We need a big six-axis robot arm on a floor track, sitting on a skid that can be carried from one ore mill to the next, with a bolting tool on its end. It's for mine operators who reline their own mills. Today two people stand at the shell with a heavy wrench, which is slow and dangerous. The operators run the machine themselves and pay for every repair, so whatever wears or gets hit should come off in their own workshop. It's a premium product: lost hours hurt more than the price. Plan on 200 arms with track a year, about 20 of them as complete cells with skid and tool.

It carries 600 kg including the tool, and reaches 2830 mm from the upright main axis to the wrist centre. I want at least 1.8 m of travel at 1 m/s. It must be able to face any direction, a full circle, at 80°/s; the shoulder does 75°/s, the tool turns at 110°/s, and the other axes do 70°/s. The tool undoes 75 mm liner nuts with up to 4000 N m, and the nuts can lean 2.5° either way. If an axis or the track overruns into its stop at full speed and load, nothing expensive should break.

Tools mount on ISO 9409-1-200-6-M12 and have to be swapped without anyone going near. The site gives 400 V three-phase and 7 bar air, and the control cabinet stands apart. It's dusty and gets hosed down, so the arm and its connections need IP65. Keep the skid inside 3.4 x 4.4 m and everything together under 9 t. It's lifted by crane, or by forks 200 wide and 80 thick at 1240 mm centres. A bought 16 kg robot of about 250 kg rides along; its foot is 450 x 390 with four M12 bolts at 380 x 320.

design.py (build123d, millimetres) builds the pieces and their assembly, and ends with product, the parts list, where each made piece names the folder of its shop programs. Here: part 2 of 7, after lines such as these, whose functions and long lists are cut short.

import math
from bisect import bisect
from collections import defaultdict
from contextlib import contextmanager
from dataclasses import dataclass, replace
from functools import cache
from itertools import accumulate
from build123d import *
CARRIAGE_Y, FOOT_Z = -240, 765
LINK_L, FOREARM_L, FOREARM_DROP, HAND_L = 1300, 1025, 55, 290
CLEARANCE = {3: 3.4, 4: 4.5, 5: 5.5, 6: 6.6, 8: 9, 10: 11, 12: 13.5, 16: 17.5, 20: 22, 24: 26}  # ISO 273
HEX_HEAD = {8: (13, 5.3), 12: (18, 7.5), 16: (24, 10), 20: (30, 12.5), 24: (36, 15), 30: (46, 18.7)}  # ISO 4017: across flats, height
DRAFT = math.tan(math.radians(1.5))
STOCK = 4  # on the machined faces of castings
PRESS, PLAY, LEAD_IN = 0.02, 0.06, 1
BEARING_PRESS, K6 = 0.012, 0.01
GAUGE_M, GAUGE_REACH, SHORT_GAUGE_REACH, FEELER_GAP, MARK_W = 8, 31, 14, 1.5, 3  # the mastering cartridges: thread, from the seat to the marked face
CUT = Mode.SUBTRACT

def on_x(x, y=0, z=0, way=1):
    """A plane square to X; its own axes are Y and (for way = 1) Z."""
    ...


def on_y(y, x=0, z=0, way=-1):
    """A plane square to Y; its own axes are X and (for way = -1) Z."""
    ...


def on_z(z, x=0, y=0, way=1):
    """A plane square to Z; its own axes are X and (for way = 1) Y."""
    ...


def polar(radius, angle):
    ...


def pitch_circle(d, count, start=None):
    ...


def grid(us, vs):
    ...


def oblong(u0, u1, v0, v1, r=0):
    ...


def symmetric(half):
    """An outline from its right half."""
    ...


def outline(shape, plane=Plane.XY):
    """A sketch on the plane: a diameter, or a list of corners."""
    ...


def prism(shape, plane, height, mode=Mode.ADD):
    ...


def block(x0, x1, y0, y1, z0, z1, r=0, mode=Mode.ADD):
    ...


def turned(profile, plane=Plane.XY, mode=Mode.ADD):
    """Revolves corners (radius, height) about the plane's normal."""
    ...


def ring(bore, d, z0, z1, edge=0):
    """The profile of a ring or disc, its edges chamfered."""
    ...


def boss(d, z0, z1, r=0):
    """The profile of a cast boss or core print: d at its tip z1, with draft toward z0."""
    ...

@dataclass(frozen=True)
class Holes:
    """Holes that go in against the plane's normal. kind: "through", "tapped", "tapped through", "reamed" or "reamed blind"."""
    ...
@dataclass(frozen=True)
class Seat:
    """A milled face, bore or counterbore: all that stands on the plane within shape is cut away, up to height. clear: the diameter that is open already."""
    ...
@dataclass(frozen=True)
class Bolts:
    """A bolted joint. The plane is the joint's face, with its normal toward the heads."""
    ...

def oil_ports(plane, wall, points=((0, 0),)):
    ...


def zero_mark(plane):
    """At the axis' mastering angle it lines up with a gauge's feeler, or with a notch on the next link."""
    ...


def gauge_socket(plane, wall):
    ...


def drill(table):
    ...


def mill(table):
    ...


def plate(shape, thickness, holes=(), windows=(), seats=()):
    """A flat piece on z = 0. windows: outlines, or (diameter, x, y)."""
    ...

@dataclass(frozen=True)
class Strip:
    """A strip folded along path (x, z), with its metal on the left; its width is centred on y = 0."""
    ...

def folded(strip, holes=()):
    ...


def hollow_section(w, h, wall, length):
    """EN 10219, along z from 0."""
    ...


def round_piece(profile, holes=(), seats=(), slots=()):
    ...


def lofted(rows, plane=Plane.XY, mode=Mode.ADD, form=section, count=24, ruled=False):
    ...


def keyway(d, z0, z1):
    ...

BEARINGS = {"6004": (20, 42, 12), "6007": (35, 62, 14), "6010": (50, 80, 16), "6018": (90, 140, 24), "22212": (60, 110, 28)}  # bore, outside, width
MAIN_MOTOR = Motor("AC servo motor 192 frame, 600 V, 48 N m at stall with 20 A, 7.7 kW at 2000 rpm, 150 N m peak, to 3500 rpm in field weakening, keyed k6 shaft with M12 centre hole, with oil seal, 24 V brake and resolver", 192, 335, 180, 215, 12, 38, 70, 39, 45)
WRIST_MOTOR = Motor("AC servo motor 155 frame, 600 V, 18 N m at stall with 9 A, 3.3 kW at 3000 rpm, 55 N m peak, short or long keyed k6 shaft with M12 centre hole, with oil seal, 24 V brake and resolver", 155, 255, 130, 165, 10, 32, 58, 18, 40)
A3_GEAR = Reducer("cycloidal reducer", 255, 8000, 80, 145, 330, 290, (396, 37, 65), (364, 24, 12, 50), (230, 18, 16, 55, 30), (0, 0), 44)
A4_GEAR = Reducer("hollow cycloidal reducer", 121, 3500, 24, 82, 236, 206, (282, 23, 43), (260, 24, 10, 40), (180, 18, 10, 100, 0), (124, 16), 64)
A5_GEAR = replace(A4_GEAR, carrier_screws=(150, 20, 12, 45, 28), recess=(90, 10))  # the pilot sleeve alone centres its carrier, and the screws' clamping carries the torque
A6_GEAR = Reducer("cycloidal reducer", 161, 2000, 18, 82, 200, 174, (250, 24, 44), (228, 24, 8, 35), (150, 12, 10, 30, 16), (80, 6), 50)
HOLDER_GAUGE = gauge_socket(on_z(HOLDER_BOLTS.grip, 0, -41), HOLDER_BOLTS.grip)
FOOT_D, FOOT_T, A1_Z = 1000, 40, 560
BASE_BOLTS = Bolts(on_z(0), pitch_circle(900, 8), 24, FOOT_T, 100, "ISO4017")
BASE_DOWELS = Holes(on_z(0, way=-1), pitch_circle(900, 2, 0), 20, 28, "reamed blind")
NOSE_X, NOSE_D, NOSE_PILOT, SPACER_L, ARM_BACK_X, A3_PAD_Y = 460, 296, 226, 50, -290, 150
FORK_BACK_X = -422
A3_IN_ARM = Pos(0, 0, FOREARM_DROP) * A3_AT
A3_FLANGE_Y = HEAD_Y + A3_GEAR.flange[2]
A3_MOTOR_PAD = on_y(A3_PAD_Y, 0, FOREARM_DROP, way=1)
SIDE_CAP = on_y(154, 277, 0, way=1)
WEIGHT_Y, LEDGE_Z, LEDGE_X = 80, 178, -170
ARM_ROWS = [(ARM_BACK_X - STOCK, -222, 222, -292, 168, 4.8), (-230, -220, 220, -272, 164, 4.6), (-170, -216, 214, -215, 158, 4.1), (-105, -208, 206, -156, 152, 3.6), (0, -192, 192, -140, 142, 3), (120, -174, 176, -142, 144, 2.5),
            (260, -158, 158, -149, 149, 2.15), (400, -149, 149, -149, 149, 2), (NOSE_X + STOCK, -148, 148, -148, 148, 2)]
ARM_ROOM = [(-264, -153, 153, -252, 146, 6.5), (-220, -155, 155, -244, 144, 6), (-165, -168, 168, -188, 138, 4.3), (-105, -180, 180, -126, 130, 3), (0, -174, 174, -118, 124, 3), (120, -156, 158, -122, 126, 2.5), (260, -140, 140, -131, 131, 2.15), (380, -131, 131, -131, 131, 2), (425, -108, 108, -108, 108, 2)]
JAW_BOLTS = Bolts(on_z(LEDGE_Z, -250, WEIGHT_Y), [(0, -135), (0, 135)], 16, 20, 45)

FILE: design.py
FLIP_WEIGHT = Pos(0, WEIGHT_Y, 0) * Rot(180, 0, 0) * Pos(0, -WEIGHT_Y, 0)
CASE_X, A6_MOTOR_X, WRIST_CENTRES, WRIST_MOTOR_ANGLE = ARM_BACK_X - 90, ARM_BACK_X - 188, 180, 27
CASE_BOLTS = Bolts(on_x(ARM_BACK_X, way=-1), [(-152, 0), (-100, -122), (-100, 122), (10, -160), (10, 160), (259, -95), (259, 0), (259, 95)], 10, 16, 35)
TUBE_SEAL, TUBE_SEAL_DEPTH = (50, 72, 8), 28  # the A4 tube's circlip lies between this seal and the 6010 bearing
RETAINER_D, RETAINER_SUNK = 110, 2  # the 6010 bearing stands this far out of a recess, and centres its retainer
RETAINER_AT, RETAINER_BOLTS = on_x(ARM_BACK_X + RETAINER_SUNK, way=-1), Bolts(on_z(0), pitch_circle(96, 4), 4, 4, 16)
CASE_DOWELS = Holes(CASE_BOLTS.plane, [(259, 48), (-142, -62)], 8, 16, "reamed blind")  # they set the wrist pinions' backlash
ADAPTER_BOLTS = Bolts(on_z(0), pitch_circle(A4_GEAR.case_screws[0], 24, 0), 8, 2 * SPACER_L - 10, 110)
DRESS_PAD_Z = 176
OIL_PORTS = [Holes(Plane(Rot(turn, 0, 0) * on_y(157, 290, way=1).location), [(0, 0)], 24, 24, "tapped through") for turn in (48, -48)]
DRESS_FOOT_BOLTS = Bolts(on_z(DRESS_PAD_Z), [(205, 0), (395, 0)], 12, 25, 40)
ARM_SEATS = [Seat(on_x(NOSE_X), 320, STOCK + 4, 190), Seat(on_x(NOSE_X - 6), NOSE_PILOT, 6, 200, fit=True), Seat(on_x(ARM_BACK_X, way=-1), oblong(-182, 306, -236, 236, 12), STOCK + 6), Seat(on_x(ARM_BACK_X + 16, way=-1), BEARINGS["6010"][1] - BEARING_PRESS, 16, 60, fit=True),
             Seat(on_x(ARM_BACK_X + TUBE_SEAL_DEPTH, way=-1), TUBE_SEAL[1], TUBE_SEAL_DEPTH - BEARINGS["6010"][2], 60, fit=True), Seat(RETAINER_AT, RETAINER_D + 2, RETAINER_SUNK, 78),
             Seat(on_x(ARM_BACK_X + 7, way=-1), 36, 7, points=[polar(WRIST_CENTRES, way * WRIST_MOTOR_ANGLE) for way in (-1, 1)]),  # room for the pinions' end bolts
             Seat(on_y(A3_FLANGE_Y, 0, FOREARM_DROP), 420, 24, 310), Seat(on_y(-62, 0, FOREARM_DROP), A3_GEAR.case, 88, 312),
             Seat(A3_MOTOR_PAD, oblong(-100, 112, -112, 112, 12), 16), Seat(A3_MOTOR_PAD.offset(-8), MAIN_MOTOR.spigot, 8, 130), Seat(SIDE_CAP, 150, STOCK, 80), Seat(on_z(DRESS_PAD_Z), oblong(172, 430, -46, 46, 12), STOCK + 1), Seat(SIDE_CAP.offset(-14), 100, 14, 80, fit=True),
             *(Seat(on_z(way * LEDGE_Z, 0, WEIGHT_Y, way), oblong(ARM_BACK_X - 24, LEDGE_X, -250, 250, 12), 50) for way in (1, -1))]
ARM_HOLES = [ADAPTER_BOLTS.moved(on_x(NOSE_X).location).tapped(), A3_GEAR.case_bolts().moved(A3_IN_ARM).tapped(), MAIN_MOTOR.bolts(A3_MOTOR_PAD).tapped(),
             JAW_BOLTS.tapped(), JAW_BOLTS.moved(FLIP_WEIGHT).tapped(), CASE_BOLTS.tapped(), CASE_DOWELS, RETAINER_BOLTS.moved(RETAINER_AT.location).tapped(), DRESS_FOOT_BOLTS.tapped(50), *OIL_PORTS]


@cache
def arm_outside():
    with BuildPart() as outside:
        lofted(ARM_ROWS, Plane.XZ)
        turned([(0, 0), (202, 0), (198, STOCK - A3_FLANGE_Y), (0, STOCK - A3_FLANGE_Y)], on_y(0, 0, FOREARM_DROP))
        turned([(0, 0), (202, 0), (196, 40, 30), (120, 100), (0, 100)], on_y(0, 0, FOREARM_DROP, way=1))
        extrude(outline(oblong(-106, 106, -106, 106, 30), A3_MOTOR_PAD.offset(-A3_PAD_Y)), A3_PAD_Y + STOCK, taper=2)
        turned(boss(132, -60, STOCK), SIDE_CAP)
        extrude(outline(oblong(36, 116, -226, -165, 12), on_y(0)), 16, both=True, taper=2)  # the lug under the elbow
        pad = [(-50, 110), (50, 110), (32, DRESS_PAD_Z + STOCK - 1), (0, DRESS_PAD_Z + STOCK), (-32, DRESS_PAD_Z + STOCK - 1)]
        with BuildPart():
            prism(pad, on_x(178), 244)
            prism([(178, 0), (182, -50), (418, -50), (422, 0), (418, 50), (182, 50)], Plane.XY, 200, Mode.INTERSECT)
        for way in (1, -1):
            ledge = [outline(oblong(-340, LEDGE_X - 8 + grow, way * (LEDGE_Z + 8 - grow), way * 280, 10), on_y(y)) for y, grow in ((-300, 6), (0, 0), (300, 6))]
            loft(ledge, ruled=True, mode=CUT)
    return outside.part


@cache
def arm_core():
    with BuildPart() as core:
        lofted(ARM_ROOM, Plane.XZ)
        turned(ring(300, 420, 108, 160), on_y(0, 0, FOREARM_DROP), CUT)
        prism(208, on_x(400), 130)
        turned(boss(104, -10, 32), on_x(ARM_BACK_X), CUT)
        prism(62, on_x(ARM_BACK_X - STOCK), 100)
        turned([(0, -78), (112, -78), (176, -28, 20), (180, 36, 10), (161, 62), (158, 220), (0, 220)], on_y(0, 0, FOREARM_DROP))
        turned(boss(140, -60, 60), A3_MOTOR_PAD)
        turned(boss(88, -60, 50), SIDE_CAP)
    return core.part


def make_arm():
    with BuildPart() as arm:
        add(arm_outside())
        add(arm_core(), mode=CUT)
        mill(ARM_SEATS)
        drill(ARM_HOLES)
    return arm.part


# along the arm, half the width, half the height, fullness
WEIGHT_ROWS = [(-905, 120, 70, 2.6), (-882, 180, 134, 2.8), (-820, 240, 204, 3), (-720, 272, 254, 3.2), (-590, 278, 274, 3.4), (-440, 270, 266, 3.6), (-300, 252, 244, 3.9), (-215, 228, 226, 4), (LEDGE_X - 2, 186, 208, 4)]
WEIGHT_ROOM = [(-848, 115, 80, 2.6), (-800, 172, 152, 2.8), (-720, 206, 202, 3), (-590, 212, 224, 3.4), (-440, 212, 216, 3.6), (-318, 200, 194, 3.9)]
WEIGHT_WINDOW = [(-100, -40), (-100, LEDGE_Z - STOCK), (-305, LEDGE_Z - STOCK), (-450, 168, 90), (-545, 0), (-547, -40)]
PILLAR_X, PILLAR_Y = -610, 236
PILLAR_BOLT = Bolts(on_z(0, PILLAR_X, WEIGHT_Y), [(0, PILLAR_Y)], 20, 150, 180)
WEIGHT_SEATS = [Seat(on_z(0, 0, WEIGHT_Y, -1), oblong(-920, -530, -292, 292, 12), STOCK), Seat(on_z(LEDGE_Z, 0, WEIGHT_Y, -1), oblong(-312, -155, -250, 250, 12), STOCK + 1),
                JAW_BOLTS.counterbores(40, 52), PILLAR_BOLT.counterbores(90, 52)]
WEIGHT_HOLES = [JAW_BOLTS.through(), PILLAR_BOLT.through(), PILLAR_BOLT.moved(FLIP_WEIGHT).tapped()]


def about_weight_axis(rows):
    return [(x, WEIGHT_Y - w, WEIGHT_Y + w, -h, h, n) for x, w, h, n in rows]


@cache
def weight_outside():
    with BuildPart() as outside:
        lofted(about_weight_axis(WEIGHT_ROWS), on_z(-STOCK - 2))
        tail, nose = WEIGHT_ROWS[0][0] + 1, WEIGHT_ROWS[-1][0] - 1
        prism([(tail, -STOCK), (nose, -STOCK), (nose - 300 * DRAFT, 300), (tail + 300 * DRAFT, 300)], on_y(WEIGHT_Y + 300), 600, Mode.INTERSECT)
    return outside.part


@cache
def weight_core():
    with BuildPart() as core:
        prism(WEIGHT_WINDOW, on_y(WEIGHT_Y + 330), 660)
        lofted(about_weight_axis(WEIGHT_ROOM), on_z(-STOCK - 2))
        prism(symmetric([(46, -40), (36, 112, 30)]), on_x(-960, WEIGHT_Y), 330)
        split(bisect_by=on_z(-30))
    return core.part


def make_counterweight():
    with BuildPart() as weight:
        add(weight_outside())
        add(weight_core(), mode=CUT)
        mill(WEIGHT_SEATS)
        drill(WEIGHT_HOLES)
    return weight.part


# ---------------------------------------------------------------- wrist castings
CHEEK_IN, CHEEK_OUT, CHEEK_R, WAIST_R, COVER_H, COVER_WALL = 130, 158, 106, 900, 54, 6
COVER_BOSS_D, COVER_BOSS_H = 18, 42
COVER_CROWN = [(-3, 0), (14, 1), (30, 5), (42, 14), (50, 30), (COVER_H, 52)]  # height, and how far the outline is drawn in there
COVER_ROOM = [(-34, 5), (-3, 6), (14, 7), (29, 11), (38, 19), (44, 32), (COVER_H - COVER_WALL, 54)]
DOME_D, DOME_H = 146, 68
A5_APEX, A6_APEX, TAIL_X, TAIL_R = -290, -270, -280, 84  # the mitre pairs in the fork's neck
SLEEVE_D, SLEEVE_FLANGE_D, SLEEVE_FROM = 90, 124, 64
A5_AT = on_y(CHEEK_IN, way=1).location
A6_FACE_X = 262
A6_AT = on_x(A6_FACE_X).location
BARREL_R, SNOUT_R, SWING_RIGHT_Y = 140, 127, -105
SWING_LEFT_Y, SNOUT_X = CHEEK_IN - A5_GEAR.flange[2], A6_FACE_X - A6_GEAR.flange[2]
NECK_ROWS = [(FORK_BACK_X - STOCK, -118, 118, -118, 118, 2), (-390, -120, 120, -122, 122, 2.05), (-330, -120, 120, -142, 142, 2.5), (-260, -116, 116, -154, 154, 3.2), (-140, -112, 112, -154, 154, 3.6)]
# each mitre gear's place: the apex, with z toward the gear
A5_TUBE_AT, A6_SHAFT_AT = on_x(A5_APEX, way=-1), on_x(A6_APEX)
A5_CROSS_AT, A6_CROSS_AT, A5_INPUT_AT, A6_JOURNAL_AT, A6_INPUT_AT = on_y(0, A5_APEX, way=1), on_y(0, A6_APEX), on_y(0, way=1), on_y(0), on_x(0)
NECK_SLEEVE_TO = A5_APEX - FORK_BACK_X
COVER_BOLTS = Bolts(on_z(0), [(94, 0), (0, 94), (0, -94), (-105, 77), (-105, -77), (-225, 70), (-225, -70)], 6, 22, 35)
IDLER_BOLT, IDLER_THROW = Bolts(on_z(CHEEK_OUT), [(-150, 36)], 8, 28, 40), 5  # an eccentric sets each belt's tension
SEAL_CAP_BOLTS = Bolts(on_z(0), pitch_circle(162, 6), 6, 14, 25)
A6_BEARING_FROM = SLEEVE_FROM + 8
A6_BEARING_TO = A6_BEARING_FROM + BEARINGS["6004"][2]
BEARING_COVER_AT, BEARING_COVER_BOLTS = A6_SHAFT_AT.offset(A6_BEARING_TO + 8), Bolts(on_z(0), pitch_circle(60, 4), 5, 6, 16)
WRIST_BUFFER_D, WRIST_BUFFER_L = 25, 16  # the hand's snout meets them just past each end of A5
WRIST_BUFFER_SOCKETS = [Holes(Plane(Rot(flip, 0, 0) * Rot(0, -30, 0) * on_x(-133, 0, 186).location), [(0, 0)], WRIST_BUFFER_D, 12, "reamed blind") for flip in (0, 180)]
FORK_OIL_PORTS = [oil_ports(on_z(way * 119, A5_APEX, way=way), 30) for way in (1, -1)]
SWING_OIL_PORTS = [oil_ports(Plane(Rot(0, turn, 0) * on_x(BARREL_R + 2, 14).location), 30) for turn in (115, 180)]
A5_MARK = on_y(-SNOUT_R, 124)  # under an ear on the right cheek when the wrist is straight
A5_GAUGE = gauge_socket(A5_MARK.offset(SHORT_GAUGE_REACH), SNOUT_R + SHORT_GAUGE_REACH - CHEEK_IN)
A4_MARK = on_y(-120, FORK_BACK_X + (A4_GEAR.holder_seat.location * HOLDER_GAUGE.plane.location).position.Z)


def sleeve_bolts(apex, seat=CHEEK_OUT):
    return Bolts(apex.offset(seat), pitch_circle(108, 4), 6, 8, 20)


FORK_SEATS = [Seat(on_x(FORK_BACK_X, way=-1), 260, STOCK + 4, 70), Seat(A5_TUBE_AT.offset(NECK_SLEEVE_TO - 46), SLEEVE_D, 46, 78, fit=True),
              Seat(BEARING_COVER_AT, 78, STOCK), Seat(A6_SHAFT_AT.offset(A6_BEARING_FROM), BEARINGS["6004"][1] - BEARING_PRESS, 20, fit=True), Seat(A6_SHAFT_AT.offset(A6_BEARING_FROM - 5), 36, 5),
              *(Seat(on_y(way * CHEEK_OUT, way=way), oblong(-380, 125, -125, 125, 12), STOCK) for way in (1, -1)), *(Seat(on_z(-way, way=way), oblong(-150, 152, -CHEEK_IN, CHEEK_IN, 12), 114, 250) for way in (1, -1)),
              *(Seat(at.offset(114), SLEEVE_D, 44, 76, fit=True) for at in (A5_CROSS_AT, A6_CROSS_AT)), *(Seat(on_y(way * 124, way=way), SLEEVE_D, 34, 76, fit=True) for way in (1, -1))]
FORK_HOLES = [A4_GEAR.carrier_bolts().moved(on_x(FORK_BACK_X).location).tapped(), A5_GEAR.carrier_bolts().moved(A5_AT).through(), sleeve_bolts(A5_TUBE_AT, NECK_SLEEVE_TO).tapped(),
              *(sleeve_bolts(at).tapped() for at in (A5_CROSS_AT, A6_CROSS_AT, A5_INPUT_AT, A6_JOURNAL_AT)), *(COVER_BOLTS.moved(on_y(way * CHEEK_OUT, way=way).location).tapped() for way in (1, -1)),
              *(IDLER_BOLT.moved(on_y(0, way=way).location).tapped() for way in (1, -1)),
              BEARING_COVER_BOLTS.moved(BEARING_COVER_AT.location).tapped(), *WRIST_BUFFER_SOCKETS, *FORK_OIL_PORTS, A5_GAUGE, zero_mark(A4_MARK)]
FORK_GAP = [(150, -190), (150, 190), (-264, 190), (-176, 38, 30), (-176, -38, 30), (-264, -190)]  # room for the hand at both ends of A5


def cheek_outline(plane, grow=0):
    """A head round A5 and a tail round the cross shaft, with a waist between them."""
    far, near = WAIST_R + CHEEK_R, WAIST_R + TAIL_R
    x = (far**2 - near**2 + TAIL_X**2) / (2 * TAIL_X)
    centre, tail = Vector(x, math.sqrt(far**2 - x**2)), Vector(TAIL_X, 0)
    (u, v, _), (s, t, _) = centre.normalized() * (CHEEK_R + grow), tail + (centre - tail).normalized() * (TAIL_R + grow)
    waist = centre.Y - WAIST_R + grow
    with BuildSketch(mode=Mode.PRIVATE) as sketch:
        with BuildLine():
            ThreePointArc((u, -v), (CHEEK_R + grow, 0), (u, v))
            ThreePointArc((u, v), (x, waist), (s, t))
            ThreePointArc((s, t), (TAIL_X - TAIL_R - grow, 0), (s, -t))
            ThreePointArc((s, -t), (x, -waist), (u, -v))
        make_face()
    return plane * sketch.face()


@cache
def fork_outside():
    with BuildPart() as outside:
        loft([cheek_outline(on_y(y), grow) for y, grow in ((-CHEEK_OUT - STOCK, 0), (0, 4), (CHEEK_OUT + STOCK, 0))], ruled=True)
        lofted(NECK_ROWS, Plane.XZ, count=14)
        extrude(outline([(90, -34), (A5_MARK.origin.X + 15, -15, 12), (A5_MARK.origin.X + 15, 15, 12), (90, 34)], on_y(0)), SNOUT_R + SHORT_GAUGE_REACH, dir=(0, -1, 0), taper=1.2)
    return outside.part


@cache
def fork_core():
    with BuildPart() as core:
        turned([(0, -480), (41, -480), (41, -380), (92, -380, 25), (92, -250, 20), (48, -201), (0, -201)], on_x(0))
        prism(oblong(-340, -212, -64, 64, 50), on_y(118), 236)
        for at in (A5_CROSS_AT, A6_CROSS_AT):
            turned(boss(76, 0, 210), at)
    return core.part


def fork_gap_core():
    with BuildPart() as core:
        for way in (1, -1):
            extrude(outline(FORK_GAP, on_y(0, way=way)), CHEEK_IN - 2, dir=(0, way, 0), taper=1.5)
            turned(boss(78, 0, 210), on_y(0, way=way))
    return core.part


def make_fork():
    with BuildPart() as fork:
        add(fork_outside())
        add([fork_core(), fork_gap_core()], mode=CUT)
        mill(FORK_SEATS)
        drill(FORK_HOLES)
    return fork.part


COVER_SEATS = [Seat(on_z(0, way=-1), oblong(-375, 120, -120, 120, 12), 3), COVER_BOLTS.counterbores(COVER_H - COVER_BOLTS.grip, 11.5)]
COVER_HOLES = [COVER_BOLTS.through()]


def dome(wall=0):
    r, top = DOME_D / 2 - wall, DOME_H - wall
    return [(0, 0), (r + 1, 0), (r, top - 11, 7), (r / 2, top, 170), (0, top)]


@cache
def belt_cover_outside():
    with BuildPart() as outside:
        loft([cheek_outline(on_z(z), -inset) for z, inset in COVER_CROWN])
        turned(dome())
        for p in COVER_BOLTS.points:
            turned(boss(COVER_BOSS_D, 0, COVER_BOSS_H, 2), on_z(0, *p))
    return outside.part


def belt_cover_core(boss_d=16):
    with BuildPart() as core:
        loft([cheek_outline(on_z(z), -inset) for z, inset in COVER_ROOM])
        turned(dome(COVER_WALL))
        for p in COVER_BOLTS.points:
            turned(boss(boss_d, COVER_H, -34), on_z(0, *p), CUT)
    return core.part


def make_belt_cover():
    with BuildPart() as cover:
        add(belt_cover_outside())
        add(belt_cover_core(), mode=CUT)
        mill(COVER_SEATS)
        drill(COVER_HOLES)
    return cover.part


SWING_SEATS = [Seat(on_y(SWING_LEFT_Y, way=1), 290, 44, 220), Seat(on_y(44, way=1), A5_GEAR.case, 43, 222), Seat(on_y(SWING_RIGHT_Y), 222, 26, 110), Seat(on_y(SWING_RIGHT_Y + 24), BEARINGS["6018"][1] - BEARING_PRESS, 24, 118),
               Seat(on_x(SNOUT_X), 270, STOCK + 4, 180), Seat(on_x(176), A6_GEAR.case, 42, 188), Seat(on_x(CHEEK_OUT), 132, STOCK + 1, 76), Seat(on_x(86), SLEEVE_D, 72, 78, fit=True)]
SWING_HOLES = [A5_GEAR.case_bolts().moved(A5_AT).tapped(), A6_GEAR.case_bolts().moved(A6_AT).tapped(), sleeve_bolts(A6_INPUT_AT).tapped(), SEAL_CAP_BOLTS.moved(on_y(SWING_RIGHT_Y).location).tapped(), *SWING_OIL_PORTS, zero_mark(A5_MARK)]


def swing_outside():
    with BuildPart() as outside:
        turned([(0, SWING_RIGHT_Y - STOCK), (97, SWING_RIGHT_Y - STOCK), (103, -48, 34), (BARREL_R - 2, -14, 12), (BARREL_R + 2, 0), (BARREL_R, SWING_LEFT_Y + STOCK), (0, SWING_LEFT_Y + STOCK)], on_y(0, way=1))
        turned([(0, -10), (84, -4, 10), (100, 34, 120), (SNOUT_R, 96, 90), (SNOUT_R, SNOUT_X + STOCK), (0, SNOUT_X + STOCK)], on_x(0))
    return outside.part


def swing_core():
    with BuildPart() as core:
        turned([(0, -170), (60, -170), (62, -74), (86, -74, 8), (90, -40), (115, -2), (114, 40), (111, 170), (0, 170)], on_y(0, way=1))
        turned([(0, 50), (68, 50), (68, 92, 12), (41, 114), (41, CHEEK_OUT + STOCK), (96, CHEEK_OUT + STOCK, 6), (96, 280), (0, 280)], on_x(0))
    return core.part

def make_swing_frame():
    with BuildPart() as frame:
        add(swing_outside())
        add(swing_core(), mode=CUT)
        mill(SWING_SEATS)
        drill(SWING_HOLES)
    return frame.part


# ---------------------------------------------------------------- gears
# The gears at motor speed run at 11 to 18 m/s. After hardening, the spur flanks are ground and the mitres lapped in pairs, to ISO 1328 and ISO 17485 grade 6.
BACKLASH, PRESSURE_ANGLE = 0.2, math.radians(20)


def half_gap(module, teeth, radius):
    """Half the angle of an involute tooth gap at that radius, in degrees."""
    angle = math.acos(min(1, module * teeth / 2 * math.cos(PRESSURE_ANGLE) / radius))
    return math.degrees(math.pi / (2 * teeth) + BACKLASH / (module * teeth) + math.tan(angle) - angle - math.tan(PRESSURE_ANGLE) + PRESSURE_ANGLE)


@dataclass(frozen=True)
class Spur:
    """Teeth from z = 0 to face; a hub (diameter, top) above them; a keyed bore, with a recess (diameter, depth) for an end washer."""
    module: float
    teeth: int
    face: float
    bore: float
    hub: tuple = ()
    recess: tuple = ()

    @property
    def blank(self):
        a, tip = self.bore / 2, self.module * (self.teeth + 2) / 2
        top = self.hub[1] if self.hub else self.face
        hub = [(self.hub[0] / 2, self.face), (self.hub[0] / 2, top)] if self.hub else []
        mouth = [(a, self.recess[1]), (self.recess[0] / 2, self.recess[1]), (self.recess[0] / 2, 0)] if self.recess else [(a, 0.5), (a + 0.5, 0)]
        return [*mouth, (tip, 0), (tip, self.face), *hub, (a + 0.5, top), (a, top - 0.5)]


def spur_gear(gear):
    r = gear.module * gear.teeth / 2
    root, tip = r - 1.25 * gear.module, r + gear.module + 0.3
    start = max(root, r * math.cos(PRESSURE_ANGLE))
    flank = [polar(s, half_gap(gear.module, gear.teeth, s) * (0.88 if s < start else 1)) for s in (root, start, 0.55 * start + 0.45 * tip, tip)]  # narrower at the root, as a hob leaves it
    with BuildSketch() as gap:
        with BuildLine():
            if start > root:
                Line(*flank[:2])
            ThreePointArc(*flank[1:])
            mirror(about=Plane.XZ)
            for u, v in (flank[0], flank[-1]):
                ThreePointArc((u, v), (math.hypot(u, v), 0), (u, -v))
        make_face()
    with BuildPart() as wheel:
        turned(gear.blank)
        extrude([Rot(0, 0, (k + 0.5) * 360 / gear.teeth) * gap.face() for k in range(gear.teeth)], gear.face, dir=(0, 0, 1), mode=CUT)
        keyway(gear.bore, 0, gear.blank[-2][1])
    return wheel.part


# ---------------------------------------------------------------- skid
SKID_LEFT, SKID_RIGHT, SKID_END, SKID_Z, SKID_T, SKID_SIDE_T = -2225, 775, 2000, 230, 20, 12
SKID_SPAN = SKID_RIGHT - SKID_LEFT - 2 * SKID_SIDE_T
SKID_BEAM, FORK_TUBE, SKID_FOOT = (80, 160, 6, SKID_SPAN), (260, 160, 6, SKID_SPAN), (100, 50, 5, 440)
POCKET_Y, POCKET = 620, oblong(-120, 120, 25, 135, 8)
LUG_T, LUG_Y = 25, 1300
LEVELLERS = grid((SKID_LEFT + 62, SKID_RIGHT - 70), (-1850, 1850))
LEVELLER_L, LEVELLER_PAD_T = 310, 16
TRACK_FEET, TRACK_FOOT_X, TRACK_FOOT_T, PAD_T = (-1790, -720, 720, 1790), 365, 25, 10
TRACK_FOOT_BOLTS = Bolts(on_z(PAD_T), [(52, -40), (52, 40)], 20, TRACK_FOOT_T, 50, "DIN6921")  # pad and plate are tapped as one
TRACK_FOOT_PLACES = [Rot(0, 0, turn) * Pos(TRACK_FOOT_X, y, SKID_Z) for turn in (0, 180) for y in TRACK_FEET]
GUSSET_YS = (-79, 0, 79)
TRACK_PAD_HOLES = [TRACK_FOOT_BOLTS.moved(Rot(0, 0, turn) * Pos(TRACK_FOOT_X, 0, 0)).tapped(PAD_T) for turn in (0, 180)]
EARTH_BOLT, SKID_EARTH = Bolts(on_z(0), [(0, 0)], 8, 1.2, 16, "ISO4017"), Pos(-620, 640, SKID_Z)  # on a face left bare
SKID_PLATE_HOLES = [*(TRACK_FOOT_BOLTS.moved(Pos(0, 0, SKID_T - SKID_Z - PAD_T) * at).tapped(SKID_T) for at in TRACK_FOOT_PLACES), Holes(on_z(SKID_T), LEVELLERS, 24, SKID_T, "tapped through"),
                    EARTH_BOLT.moved(Pos(0, 0, SKID_T - SKID_Z) * SKID_EARTH).tapped(SKID_T)]


def make_skid_plate():
    return plate(oblong(SKID_LEFT, SKID_RIGHT, -SKID_END, SKID_END), SKID_T, SKID_PLATE_HOLES)


def make_skid_side():
    return plate(oblong(-SKID_END, SKID_END, 0, SKID_BEAM[1]), SKID_SIDE_T, windows=[[(u + y, v, r) for u, v, r in POCKET] for y in (-POCKET_Y, POCKET_Y)])


def make_pocket_doubler():
    return plate(oblong(-470, 470, -30, SKID_BEAM[1], 4), 20, windows=[POCKET])


def make_skid_beam():
    return hollow_section(*SKID_BEAM)


def make_fork_tube():
    return hollow_section(*FORK_TUBE)


def make_skid_foot():
    return hollow_section(*SKID_FOOT)


def lug(rise):
    return plate(symmetric([(62, 0), (62, rise + 104, 55)]), LUG_T, windows=[(44, 0, rise + 52)])


def make_lifting_lug():
    return lug(0)


def make_deck_lug():
    """It stands on the skid plate against the deck's wall, and has its eye above the deck, where a shackle has room."""
    return lug(DECK_H)


def make_levelling_screw():
    """It jacks a corner while the skid's feet are shimmed. Its origin lies on the floor."""
    with BuildPart() as leveller:
        turned([(0, 10), (8, 10, 3), (8, 22), (12, 26), (12, LEVELLER_L - 22), (10, LEVELLER_L - 20), (0, LEVELLER_L - 20)])
        block(-7, 7, -7, 7, LEVELLER_L - 20, LEVELLER_L, r=1.5)
    return leveller.part


def make_levelling_pad():
    return round_piece([(0, 0), (45, 0), (45, 8), (16, LEVELLER_PAD_T), (8.2, LEVELLER_PAD_T), (8.2, 10), (0, 10)])


def make_nut(m, height):
    return plate(pitch_circle(HEX_HEAD[m][0] / math.cos(math.pi / 6), 6, 0), height, windows=[(m, 0, 0)])


# ---------------------------------------------------------------- deck and what stands on it
DECK = Pos(-880, -690, SKID_Z)
DECK_H, DECK_T, DECK_W, DECK_END, DECK_CORNER = 208, 12, 1290, 1298, 275
DECK_TOP = DECK * Pos(0, 0, DECK_H)
DECK_WALL = Strip([(-40 - DECK_W / 2, -DECK_END), (0, -DECK_END), (0, DECK_END), (-40 - DECK_W / 2, DECK_END)], 6, DECK_H - DECK_T)
DECK_OUTER_WALL = Strip([(-40 - DECK_W / 2, DECK_END), (DECK_CORNER - DECK_W, DECK_END), (-DECK_W, DECK_END - DECK_CORNER), (-DECK_W, DECK_CORNER - DECK_END), (DECK_CORNER - DECK_W, -DECK_END), (-40 - DECK_W / 2, -DECK_END)], 6, DECK_H - DECK_T)
PEDESTAL_AT, VALVES_AT, BEACON_AT, STAND_AT = Pos(-800, -690, 0), Pos(-1085, -1000, 0), Pos(-160, -1190, 0), Pos(-750, -30, 0)
PEDESTAL_BOLTS = Bolts(on_z(0), grid((-190, 190), (-160, 160)), 12, 25, 40, "DIN6921")
PEDESTAL_PAD_T, STAND_T = 20, 12
PEDESTAL_PAD_HOLES = [PEDESTAL_BOLTS.moved(Pos(0, 0, PEDESTAL_PAD_T)).tapped(PEDESTAL_PAD_T)]
STAND_BOLTS = Bolts(on_z(STAND_T), grid((-60, 90), (-145, 145)), 12, 0, 25, "ISO4017")  # they locate what is laid on the stand
STAND_TOP_HOLES = [STAND_BOLTS.tapped(STAND_T)]
VALVES_BOLTS = Bolts(on_z(0), [(-130, 40), (130, 40)], 8, 20, 35)
BEACON_BOLTS = Bolts(on_z(0), [(-50, 62), (50, 62)], 6, 4, 16)
DECK_TOP_HOLES = [bolts.moved(Pos(0, 0, DECK_T) * at).tapped(DECK_T) for bolts, at in ((VALVES_BOLTS, VALVES_AT), (BEACON_BOLTS, BEACON_AT))]
HOOD_AT = Pos(-440, -1085, 0) * Rot(0, 0, 90)
CABLE_HOOD = Strip([(-55, 0), (-55, 30), (-30, 52), (30, 52), (55, 30), (55, 0)], 3, 90)
STAND_H = 150
# The cell's second robot is bought whole and stands parked. Its x points forward
SMALL = PEDESTAL_AT * Pos(0, 0, PEDESTAL_PAD_T) * Rot(0, 0, 90)
PEDESTAL_H, SMALL_DECK_Z, SMALL_LINK_L, SMALL_SIDE, SMALL_RISE = 330, 435, 860, 85, 145
SMALL_SHOULDER, SMALL_LEAN, SMALL_SLOPE = Pos(130, 0, 490), 15, 28
SMALL_LINK = SMALL_SHOULDER * Rot(0, -SMALL_LEAN, 0)
SMALL_ARM = SMALL_LINK * Pos(0, 0, SMALL_LINK_L) * Rot(0, SMALL_LEAN - SMALL_SLOPE, 0) * Pos(0, 0, SMALL_RISE)
SMALL_ARM_BACK, SMALL_WRIST_X, SMALL_BOX = -85, 655, (-150, 330, 105, 190)
SMALL_LINK_ROWS = [(92, -76, 76, -46, 46, 3.5), (220, -74, 74, -44, 44, 3.2), (450, -62, 62, -40, 40, 3), (660, -62, 62, -42, 42, 3.2), (SMALL_LINK_L - 72, -66, 66, -45, 45, 3.5)]
SMALL_ARM_ROWS = [(SMALL_ARM_BACK, -84, 84, -68, 68, 4), (60, -82, 82, -72, 70, 3.2), (240, -66, 66, -66, 66, 2.3), (420, -54, 54, -54, 54, 2), (540, -56, 56, -56, 56, 2)]
SMALL_HOSE = [(-190, 0, 150), (-250, 0, 138), (-305, 0, 112), (-380, 0, 50), (-425, 20, -5), (-435, 85, -35)]


def make_deck_top():
    corners = [(0, -DECK_END, 15), (0, DECK_END, 15), *((*p, 15) for p in DECK_OUTER_WALL.path[1:-1])]
    return plate(corners, DECK_T, DECK_TOP_HOLES, [oblong(-350, -240, y - 18, y + 18, 17) for y in (-663, -460)])


def make_deck_wall():
    return folded(DECK_WALL)


def make_deck_outer_wall():
    return folded(DECK_OUTER_WALL)


def make_cable_hood():
    return folded(CABLE_HOOD)


def make_stand_leg():
    return plate(symmetric([(230, 0), (230, STAND_H)]), 12, windows=[symmetric([(195, 30, 6), (195, 85, 6), (160, 118, 6)])])


def make_stand_top():
    return plate(oblong(-250, 250, -200, 200, 10), STAND_T, STAND_TOP_HOLES)


def make_pedestal_pad():
    return plate(oblong(-240, 240, -210, 210, 15), PEDESTAL_PAD_T, PEDESTAL_PAD_HOLES, [(280, 0, 0)])


def make_pedestal():
    """The foot of the cell's second, small robot."""
    with BuildPart() as foot:
        block(-225, 225, -195, 195, 0, 25, r=30)
        turned([(0, 25), (175, 25), (175, PEDESTAL_H - 52), (181, PEDESTAL_H - 50), (181, PEDESTAL_H - 30, 5), (140, PEDESTAL_H - 30), (140, PEDESTAL_H), (0, PEDESTAL_H)])
        block(-110, 130, -330, -100, 25, 270, r=14)
        turned([(0, 0), (160, 0), (160, 280), (0, 280)], mode=CUT)
        drill([PEDESTAL_BOLTS.through()])
    return foot.part


def make_small_robot_column():
    x, _, z = SMALL_SHOULDER.position
    hub = on_y(-SMALL_SIDE, x, z)
    with BuildPart() as column:
        turned([(0, PEDESTAL_H), (168, PEDESTAL_H), (168, PEDESTAL_H + 18, 5), (140, PEDESTAL_H + 24, 6), (126, PEDESTAL_H + 36, 6), (0, PEDESTAL_H + 36)])
        block(-222, 0, -82, 82, PEDESTAL_H + 30, SMALL_DECK_Z, r=36)
        prism([(-75, PEDESTAL_H + 30), (x, PEDESTAL_H + 30), (x, z + 122), (x - 110, z + 100, 90), (-30, SMALL_DECK_Z + 5, 50), (-75, SMALL_DECK_Z - 4)], on_y(70), 140)
        turned([(0, 0), (142, 0), (142, -22), (130, -26), (128, -2 * SMALL_SIDE, 24), (0, -2 * SMALL_SIDE)], hub)
        extrude([outline(13, Plane(hub.location * Pos(*p))) for p in pitch_circle(264, 16)], 4, dir=hub.z_dir)  # the reducer's screws
    return column.part


def make_small_robot_link_arm():
    with BuildPart() as link:
        lofted(SMALL_LINK_ROWS, Plane((0, -SMALL_SIDE - 52, 0), (0, 0, 1), (0, 1, 0)), count=12)
        for z, r in ((0, 122), (SMALL_LINK_L, 102)):
            turned([(0, 0), (r, 0), (r, 112, 12), (r - 34, 112), (r - 42, 78, 6), (0, 78)], on_y(-SMALL_SIDE, 0, z))
            extrude([outline(16, on_y(-SMALL_SIDE - 76, u, z + v)) for u, v in pitch_circle(2 * r - 112, 10)], 12, dir=(0, -1, 0))
    return link.part


def make_small_robot_arm():
    with BuildPart() as arm:
        lofted(SMALL_ARM_ROWS, count=12)
        turned([(0, 0), (106, 0), (106, -2 * SMALL_SIDE + 10, 22), (0, -2 * SMALL_SIDE + 10)], on_y(-SMALL_SIDE, 0, -SMALL_RISE))
        prism([(-78, -SMALL_RISE), (96, -SMALL_RISE), (170, -20), (-78, -20)], on_y(62), 124)
        for x in (-20, 250):
            block(x - 25, x + 25, -30, 30, 40, SMALL_BOX[2], r=8)  # the pads of the hose box
    return arm.part


def make_small_robot_wrist():
    neck = SMALL_ARM_ROWS[-1][0] - SMALL_WRIST_X
    with BuildPart() as wrist:
        turned([(0, neck), (58, neck), (58, neck + 30, 8), (46, 40), (46, 120), (50, 122), (50, 140, 3), (32, 140), (32, 153), (0, 153)], on_x(0))
        for y in (-40, 72):
            prism([(neck + 12, -36, 12), (56, -56, 44), (56, 56, 44), (neck + 12, 36, 12)], on_y(y), 32)
        prism(80, on_y(60), 120)
    return wrist.part


def make_small_robot_motor(side, length):
    """Its flange lies on z = 0."""
    half, corner = side / 2, 0.16 * side
    with BuildPart() as motor:
        block(-half, half, -half, half, 0, 14, r=8)
        prism(symmetric([(half - corner, -half, 3), (half, corner - half, 3), (half, half - corner, 3), (half - corner, half, 3)]), on_z(14), length - 44)
        block(-half, half, -half, half, length - 30, length, r=corner)
        fillet(motor.edges().group_by(Axis.Z)[-1], 5)
        turned(ring(0, 0.7 * side, length - 2, length + 18, 3))
    return motor.part


def make_small_robot_hose_box():
    back, front, low, high = SMALL_BOX
    with BuildPart() as box:
        block(back + 20, front - 20, -62, 62, low, low + 12, r=6)
        prism(symmetric([(72, low + 12, 4), (72, high, 14)]), on_x(back), front - back)
        turned(ring(0, 78, 0, back - SMALL_HOSE[0][0], 5), on_x(back, 0, SMALL_HOSE[0][2], -1))
    return box.part


def make_small_robot_hose():
    with BuildPart() as hose:
        with BuildLine():
            path = Spline(SMALL_HOSE, tangents=((-1, 0, 0), (0, 1, -0.2)))
        with BuildSketch(Plane(path @ 0, z_dir=path % 0)):
            Circle(27)
        sweep()
        for share in (0.38, 1):
            turned(ring(0, 76, -16, 16, 8), Plane(path @ share, z_dir=path % share))
    return hose.part


def make_pedestal_plug():
    with BuildPart() as plug:
        prism([(-330, 90), (-420, 90, 10), (-420, 200, 45), (-330, 200)], on_x(50), 50)
        prism(36, on_z(50, 75, -385), 40)
    return plug.part


def make_valve_stack():
    with BuildPart() as stack:
        block(-150, 150, -55, 55, 0, 20, r=6)
        block(-115, 40, -50, 25, 20, 110, r=4)
        for x in (-140, 0):
            block(x, x + 110, -45, 20, 125, 205, r=12)
        block(-100, 30, -35, 10, 110, 180)
        prism(46, on_x(40, -12, 70), 130)
        drill([VALVES_BOLTS.through()])
    return stack.part


def make_beacon_box():
    with BuildPart() as box:
        block(-85, 85, -50, 50, 0, 68, r=6)
        block(-70, 70, 45, 72, 0, 4, r=5)
        block(-82, 82, -47, 47, 3, 65, r=4, mode=CUT)
        drill([BEACON_BOLTS.through()])
    return box.part


def make_beacon_dome():
    return round_piece([(0, 0), (34, 0), (34, 22), (30, 22), (30, 64, 29), (0, 64)])


# ---------------------------------------------------------------- track
BOLT_PITCH = 135
RACK_MODULE, RACK_TEETH, RACK_SIDE, RACK_X, RACK_Y = 4, 182, 40, 260, -4 * BOLT_PITCH
RACK_HOLE_X = 24
RACK_L = RACK_TEETH * RACK_MODULE * math.pi
RAIL_L, RAIL_W, RAIL_T, RAIL_X, RAIL_Z = 14 * BOLT_PITCH, 160, 25, 335, 465
RAIL_TOP, BEAM_X, BEAM_END, SEAT_T = RAIL_Z + RAIL_T, 305, 1875, 25
TRACK_BEAM = (120, 200, 8, 2 * BEAM_END)
BEAM_TOP = RAIL_Z - SEAT_T
RAIL_BOLTS = Bolts(on_z(0), [(5, (k - 6.5) * BOLT_PITCH) for k in range(14)], 16, RAIL_T, 45, "DIN6921")
RACK_BOLTS = Bolts(on_z(0), [(RACK_HOLE_X, y) for y in range(-8 * BOLT_PITCH, 9 * BOLT_PITCH, BOLT_PITCH) if y != -RACK_Y], 10, 29, 45)  # none where the rails butt
RACK_DOWEL_Y, TRACK_ZERO_Y = -4.5 * BOLT_PITCH, -570  # along each rail; and where a gauge pin drops through the shelf into the rack with the carriage at the middle
RACK_DOWELS = Holes(on_z(RACK_SIDE), [(RACK_HOLE_X, y + RACK_DOWEL_Y - RACK_Y) for y in (-RAIL_L / 2, RAIL_L / 2)], 10, RACK_SIDE, "reamed")
RAIL_HOLES = [RAIL_BOLTS.through(), Holes(on_z(RAIL_T), [(RACK_X + RACK_HOLE_X - RAIL_X, (k - 6) * BOLT_PITCH) for k in range(13)], 10, RAIL_T, "tapped through"),
              Holes(on_z(RAIL_T), [(RACK_X + RACK_HOLE_X - RAIL_X, RACK_DOWEL_Y)], RACK_DOWELS.d, RAIL_T, "reamed")]
SEAT_W, WELD_STOCK = TRACK_BEAM[0], 5  # left on faces that are milled after welding
RAIL_SEAT_FACES = [Seat(on_z(SEAT_T), oblong(RAIL_X - RAIL_W / 2 - BEAM_X, SEAT_W / 2 + 4, -RAIL_L / 2 - 14, RAIL_L / 2 + 14, 12), WELD_STOCK)]  # its shoulder lines up the rails
RAIL_SEAT_HOLES = [RAIL_BOLTS.moved(Pos(RAIL_X - BEAM_X, 0, SEAT_T)).tapped(SEAT_T)]
RACK_SEATS, RACK_HOLES = [RACK_BOLTS.counterbores(RACK_SIDE - RACK_BOLTS.grip)], [RACK_BOLTS.through(), replace(RACK_DOWELS, points=[*RACK_DOWELS.points, (RACK_HOLE_X, TRACK_ZERO_Y - RACK_Y)])]
STOP_T, STOP_BAR = 40, 85
STOP_BOLTS = Bolts(on_z(-RAIL_T), grid((-RAIL_X - 5, RAIL_X + 5), (BOLT_PITCH / 2, 1.5 * BOLT_PITCH)), 16, RAIL_T + STOP_T, 85, "DIN6921")
BUFFER_SOCKETS = Holes(on_y(STOP_BAR, 0, STOP_T / 2, way=1), [(-150, 0), (150, 0)], 10, 20, "tapped")
END_STOP_HOLES = [replace(STOP_BOLTS.through(), depth=STOP_T), BUFFER_SOCKETS]
BUFFER_L = 30


def make_track_beam():
    return hollow_section(*TRACK_BEAM)


def make_rail_seat():
    return plate(oblong(-SEAT_W / 2, SEAT_W / 2, -RAIL_L / 2, RAIL_L / 2), SEAT_T + WELD_STOCK, RAIL_SEAT_HOLES, seats=RAIL_SEAT_FACES)


def make_beam_cap():
    return plate(oblong(-60, 60, -TRACK_BEAM[1], 0, 4), 8, windows=[(10, 0, -180)])  # with a vent


def make_bulkhead():
    half = BEAM_X - TRACK_BEAM[0] / 2
    return plate(oblong(-half, half, -190, -20), 12)


def make_bed_lip():
    half = BEAM_X - TRACK_BEAM[0] / 2
    return plate(oblong(-half, half, -BEAM_END - 8, 42 - BEAM_END), 10)


def make_track_cover():
    half = BEAM_X - TRACK_BEAM[0] / 2
    return plate(oblong(-half, half, 10 - BEAM_END, BEAM_END - 10), 4)


def make_track_foot():
    return plate([(0, -85), (92, -85, 10), (92, 85, 10), (0, 85)], TRACK_FOOT_T, windows=[(CLEARANCE[24], *p) for p in TRACK_FOOT_BOLTS.points])


def make_track_pad():
    return plate(oblong(-480, 480, -110, 110, 6), PAD_T, TRACK_PAD_HOLES)


def make_foot_gusset():
    return plate([(0, 0), (80, 0), (80, 15), (15, 80), (0, 80)], 12)


def make_rail():
    return plate(oblong(-RAIL_W / 2, RAIL_W / 2, -RAIL_L / 2, RAIL_L / 2), RAIL_T, RAIL_HOLES)


def make_rack():
    pitch, depth, slope = RACK_MODULE * math.pi, 2.25 * RACK_MODULE, math.tan(PRESSURE_ANGLE)
    half = pitch / 4 + BACKLASH / 2
    gap = [(-1, -half - (RACK_MODULE + 1) * slope), (depth, -half + 1.25 * RACK_MODULE * slope), (depth, half - 1.25 * RACK_MODULE * slope), (-1, half + (RACK_MODULE + 1) * slope)]
    with BuildPart() as rack:
        block(0, RACK_SIDE, -RACK_L / 2, RACK_L / 2, 0, RACK_SIDE)
        mill(RACK_SEATS)
        drill(RACK_HOLES)
        extrude([outline(gap, on_z(0, 0, (k + 0.5) * pitch - RACK_L / 2)) for k in range(RACK_TEETH)], RACK_SIDE, dir=(0, 0, 1), mode=CUT)
    return rack.part


def make_end_stop():
    return plate(symmetric([(385, 0, 40), (385, 240, 10), (304, 240, 10), (304, STOP_BAR, 20)]), STOP_T, END_STOP_HOLES)


def make_buffer():
    return round_piece([(0, -16), (5, -16), (5, 0), (19, 0), (19, BUFFER_L, 6), (0, BUFFER_L)])


# ---------------------------------------------------------------- carriage
TABLE_Z, TABLE_T, TABLE_W, TABLE_FRONT, TABLE_REAR = 700, 40, 570, 540, 770
TABLE_TOP = TABLE_Z + TABLE_T
RIB_T, APRON_T, APRON_H = 30, 12, 110
RIB_YS = (RIB_T / 2 - TABLE_FRONT, -250, 250, TABLE_FRONT - RIB_T / 2)
SIDE_X, SIDE_T, ROLLER_Y, GUIDE_Y, GUIDE_Z = 421, 60, 470, 595, 496
LOAD_ROLLER, GUIDE_ROLLER = (90, 32, 35, 30), (72, 29, 28, 24)  # diameter, width, the eccentric by which it is set against its rail, thread
SHELF_Z, SHELF_T, SHELF_FACED_T, SHELF_FRONT, FENDER_T = 590, 30, 28, 950, 20
# Each fender rides on three cellular buffers: 2.6 kJ over 70, against the 1.9 kJ of 3750 kg at 1 m/s
CRASH_D, CRASH_L, CRASH_POINTS = 100, 100, grid((-115, 0, 115), [530])
FENDER_YS, FENDER_Z = (SHELF_FRONT - 10 - FENDER_T, TABLE_FRONT - FENDER_T), 478  # their backs, ahead of and behind the middle
CRASH_BOLTS = Bolts(on_z(0), CRASH_POINTS, 10, FENDER_T, 35)
FENDER_HOLES, BUFFER_PLATE_HOLES = [Holes(on_z(FENDER_T), CRASH_POINTS, 10, 11.5, "tapped")], [CRASH_BOLTS.through()]
CRASH_THREAD = replace(CRASH_BOLTS, plane=on_z(CRASH_L), points=[(0, 0)]).tapped()
END_YS = (TABLE_FRONT, FENDER_YS[1] - CRASH_L)  # the outer faces of the carriage's ends
GROMMET_X, GROMMET_Z, TABLE_GROMMET_D = 30, 660, 50  # the track motor's cables run under the table
TRACK_PINION, TRACK_RATIO = Spur(RACK_MODULE, 20, 38, 40), 12
GEARBOX_AT = Pos(RACK_X + RACK_MODULE - RACK_MODULE * TRACK_PINION.teeth / 2, -740, SHELF_Z + SHELF_FACED_T)
GEARBOX_SPIGOT = 100
GEARBOX_BOLTS = Bolts(on_z(0), grid((-165, 152), (-120, 120)), 16, 25, 50, "DIN6921")
TRACK_MOTOR_PAD = on_x(-180, 0, 108, way=-1)
PINION_Z = RAIL_TOP + 2 - SHELF_Z - SHELF_FACED_T
PINION_BOLT = Bolts(on_z(PINION_Z, way=-1), [(0, 0)], 12, 4, 25, "ISO4017")
GUARD_R = 52
PINION_GUARD = Strip([(27, -GUARD_R), (-GUARD_R, -GUARD_R), (-GUARD_R, GUARD_R), (27, GUARD_R)], 3, 112)
RACK_GUARD = Strip([(28, GUARD_R), (70, GUARD_R), (70, -GUARD_R), (28, -GUARD_R)], 3, SHELF_Z - RAIL_TOP - RACK_SIDE - 4)
CAGE_FROM, CAGE_SPAN, CAGE_PITCH = -193, 162, 25
CAGE_RIB_ANGLES = [*range(CAGE_FROM, CAGE_FROM + CAGE_SPAN, CAGE_PITCH), CAGE_FROM + CAGE_SPAN]
CAGE_BOLTS = Bolts(on_z(0), [polar(570, a) for a in (-160, -135, -124, -50)], 10, 10, 25)
HOUSING_Y, HOUSING_W, HOUSING_H = 645, 340, 455
HOUSING_BOLTS = Bolts(on_z(0), grid((-HOUSING_W - 32, HOUSING_W + 32), (-85, 85)), 10, 4, 20)
TABLE_HOLES = [Holes(on_z(TABLE_T), BASE_BOLTS.points, 24, TABLE_T, "tapped through"), CAGE_BOLTS.moved(Pos(0, 0, TABLE_T)).tapped(), HOUSING_BOLTS.moved(Pos(0, HOUSING_Y, TABLE_T)).tapped()]
ROLLER_POINTS = grid((-ROLLER_Y, ROLLER_Y), (RAIL_Z - LOAD_ROLLER[0] / 2, RAIL_TOP + LOAD_ROLLER[0] / 2))
CARRIAGE_SIDE_HOLES = [Holes(on_z(SIDE_T), ROLLER_POINTS, LOAD_ROLLER[2], SIDE_T, "reamed"), Holes(on_y(GUIDE_Z + SIDE_T, 0, SIDE_T / 2, way=1), [(-GUIDE_Y, 0), (GUIDE_Y, 0)], GUIDE_ROLLER[2], SIDE_T, "reamed")]
SHELF_OUTLINE = [(-280, -SHELF_FRONT, 10), (SIDE_X - 2, -SHELF_FRONT, 10), (SIDE_X - 2, -TABLE_FRONT), (-280, -TABLE_FRONT)]
SHELF_FACE = Plane(Pos(0, 0, -SHELF_Z) * GEARBOX_AT)
SHELF_SEATS = [Seat(SHELF_FACE, oblong(-196, 182, -149, 149, 12), SHELF_T - SHELF_FACED_T), Seat(SHELF_FACE.offset(-SHELF_FACED_T), GEARBOX_SPIGOT, SHELF_FACED_T, 88)]
SHELF_HOLES = [GEARBOX_BOLTS.moved(SHELF_FACE.location).tapped(SHELF_FACED_T), Holes(on_z(SHELF_T), [(RACK_X + RACK_HOLE_X, TRACK_ZERO_Y)], RACK_DOWELS.d, SHELF_T, "reamed")]
FOOT_RING, FOOT_RING_T = (760, FOOT_D - 30), FOOT_Z - TABLE_TOP
FOOT_RING_SEATS = [Seat(on_z(FOOT_RING_T), FOOT_RING[1] + 6, WELD_STOCK, FOOT_RING[0] - 4)]
FOOT_RING_HOLES = [Holes(on_z(FOOT_RING_T), BASE_BOLTS.points, CLEARANCE[BASE_BOLTS.m], FOOT_RING_T), Holes(on_z(FOOT_RING_T), BASE_DOWELS.points, BASE_DOWELS.d, FOOT_RING_T, "reamed")]
TRACK_RANGE = (STOP_BAR + BUFFER_L - RAIL_L + SHELF_FRONT - 10 - CARRIAGE_Y, RAIL_L - STOP_BAR - BUFFER_L - TABLE_FRONT - CARRIAGE_Y)


def make_carriage_table():
    half = [(TABLE_W, -TABLE_FRONT, 12), (TABLE_W, TABLE_FRONT + 20, 60), (HOUSING_W + 90, TABLE_REAR, 60)]
    return plate(symmetric(half), TABLE_T, TABLE_HOLES, [(600, 0, 0), (TABLE_GROMMET_D, -GROMMET_X, HOUSING_Y)])


def make_carriage_side():
    half = [(370, 440, 30), (405, 376, 20), (TABLE_FRONT, 376, 20), (TABLE_FRONT, GUIDE_Z), (GUIDE_Y + 42, GUIDE_Z), (GUIDE_Y + 42, GUIDE_Z + SIDE_T, 8), (TABLE_FRONT, GUIDE_Z + SIDE_T, 20), (TABLE_FRONT, TABLE_Z)]
    return plate(symmetric(half), SIDE_T, CARRIAGE_SIDE_HOLES, [oblong(-190, 190, 500, 610, 30)])


def make_carriage_end():
    return plate(oblong(-SIDE_X, SIDE_X, SHELF_Z, TABLE_Z), FENDER_T, windows=[(40, GROMMET_X, GROMMET_Z)])


def make_carriage_rib():
    """It sweeps from the table's edge down to the rollers."""
    reach = TABLE_W - SIDE_X - SIDE_T
    return plate([(0, 0), (0, -300), (22, -300, 10), (36, -205, 160), (reach - APRON_T, -APRON_H - 24, 50), (reach - APRON_T, 0)], RIB_T)


def make_carriage_apron(notched=False):
    """It closes the table's edge over the ribs, with an arch between each two. On the left the tow arm passes through it."""
    corners = []
    for (left, right), rise in zip(zip(RIB_YS, RIB_YS[1:]), (46, 70, 46)):
        left, right = left + RIB_T / 2 + 6, right - RIB_T / 2 - 6
        corners += [(left, -APRON_H, 6), (left + 24, rise - APRON_H, 40), (right - 24, rise - APRON_H, 40), (right, -APRON_H, 6)]
    notch = [(TOW_Y + 72, 0), (TOW_Y + 72, -22), (TOW_Y - 72, -22), (TOW_Y - 72, 0)] * notched
    return plate([(-TABLE_FRONT, 0), (-TABLE_FRONT, -APRON_H, 6), *corners, (TABLE_FRONT, -APRON_H, 6), (TABLE_FRONT, 0), *notch], APRON_T)


def make_left_carriage_apron():
    return make_carriage_apron(notched=True)


def make_drive_shelf():
    return plate(SHELF_OUTLINE, SHELF_T, SHELF_HOLES, seats=SHELF_SEATS)


def make_pinion_guard():
    return folded(PINION_GUARD)


def make_rack_guard():
    return folded(RACK_GUARD)


def make_guard_floor():
    reach = GUARD_R + 2 * PINION_GUARD.thickness
    return plate(oblong(-reach, PINION_GUARD.path[0][0], -reach, reach, 3), PINION_GUARD.thickness)


def make_fender():
    return plate(oblong(-200, 200, FENDER_Z, SHELF_Z - 2), FENDER_T, FENDER_HOLES)


def make_buffer_plate():
    return plate(oblong(-200, 200, FENDER_Z, SHELF_Z), FENDER_T, BUFFER_PLATE_HOLES)


def make_crash_buffer():
    return round_piece([(0, -9), (5, -9), (5, 0), (CRASH_D / 2, 0), (CRASH_D / 2, CRASH_L), (0, CRASH_L)], [CRASH_THREAD])


def make_foot_ring():
    return plate(FOOT_RING[1], FOOT_RING_T + WELD_STOCK, FOOT_RING_HOLES, [(FOOT_RING[0], 0, 0)], FOOT_RING_SEATS)


def make_cam_roller(d, width, eccentric, m):
    r, neck = d / 2 - 0.02, eccentric / 2 - 0.02
    return round_piece([(0, -1 - width), (r, -1 - width, 1.5), (r, -1, 1.5), (neck + 8, -1), (neck + 8, 0), (neck, 0), (neck, SIDE_T - 4), (m / 2, SIDE_T - 4), (m / 2, SIDE_T + m), (0, SIDE_T + m)])


def make_angle_gearbox():
    with BuildPart() as box:
        block(-192, 178, -145, 145, 0, GEARBOX_BOLTS.grip, r=12)
        block(-122, 122, -122, 122, 25, 172, r=18)
        turned(ring(0, 226, 168, 184, 3))
        with Locations((0, 0, 174)), GridLocations(204, 204, 2, 2):
            Cylinder(8, 8)  # the lid's screws
        turned(ring(0, GEARBOX_SPIGOT - PLAY, -10, 2, LEAD_IN))
        prism(140, on_x(-170, 0, 108), 50)
        prism(oblong(-78, 78, -78, 78, 18), TRACK_MOTOR_PAD.offset(-32), 32)
        turned([(0, -10), (20.1, -10), (20.1, 30), (100, 30), (100, 160), (0, 160)], mode=CUT)
        turned([(0, 0), (WRIST_MOTOR.spigot / 2, 0), (WRIST_MOTOR.spigot / 2, -5), (26.1, -5), (26.1, -100), (0, -100)], TRACK_MOTOR_PAD, CUT)
        turned(ring(0, 80.2, -56.05, -39.95), TRACK_MOTOR_PAD, CUT)
        drill([GEARBOX_BOLTS.through(), WRIST_MOTOR.bolts(TRACK_MOTOR_PAD).tapped()])
    return box.part
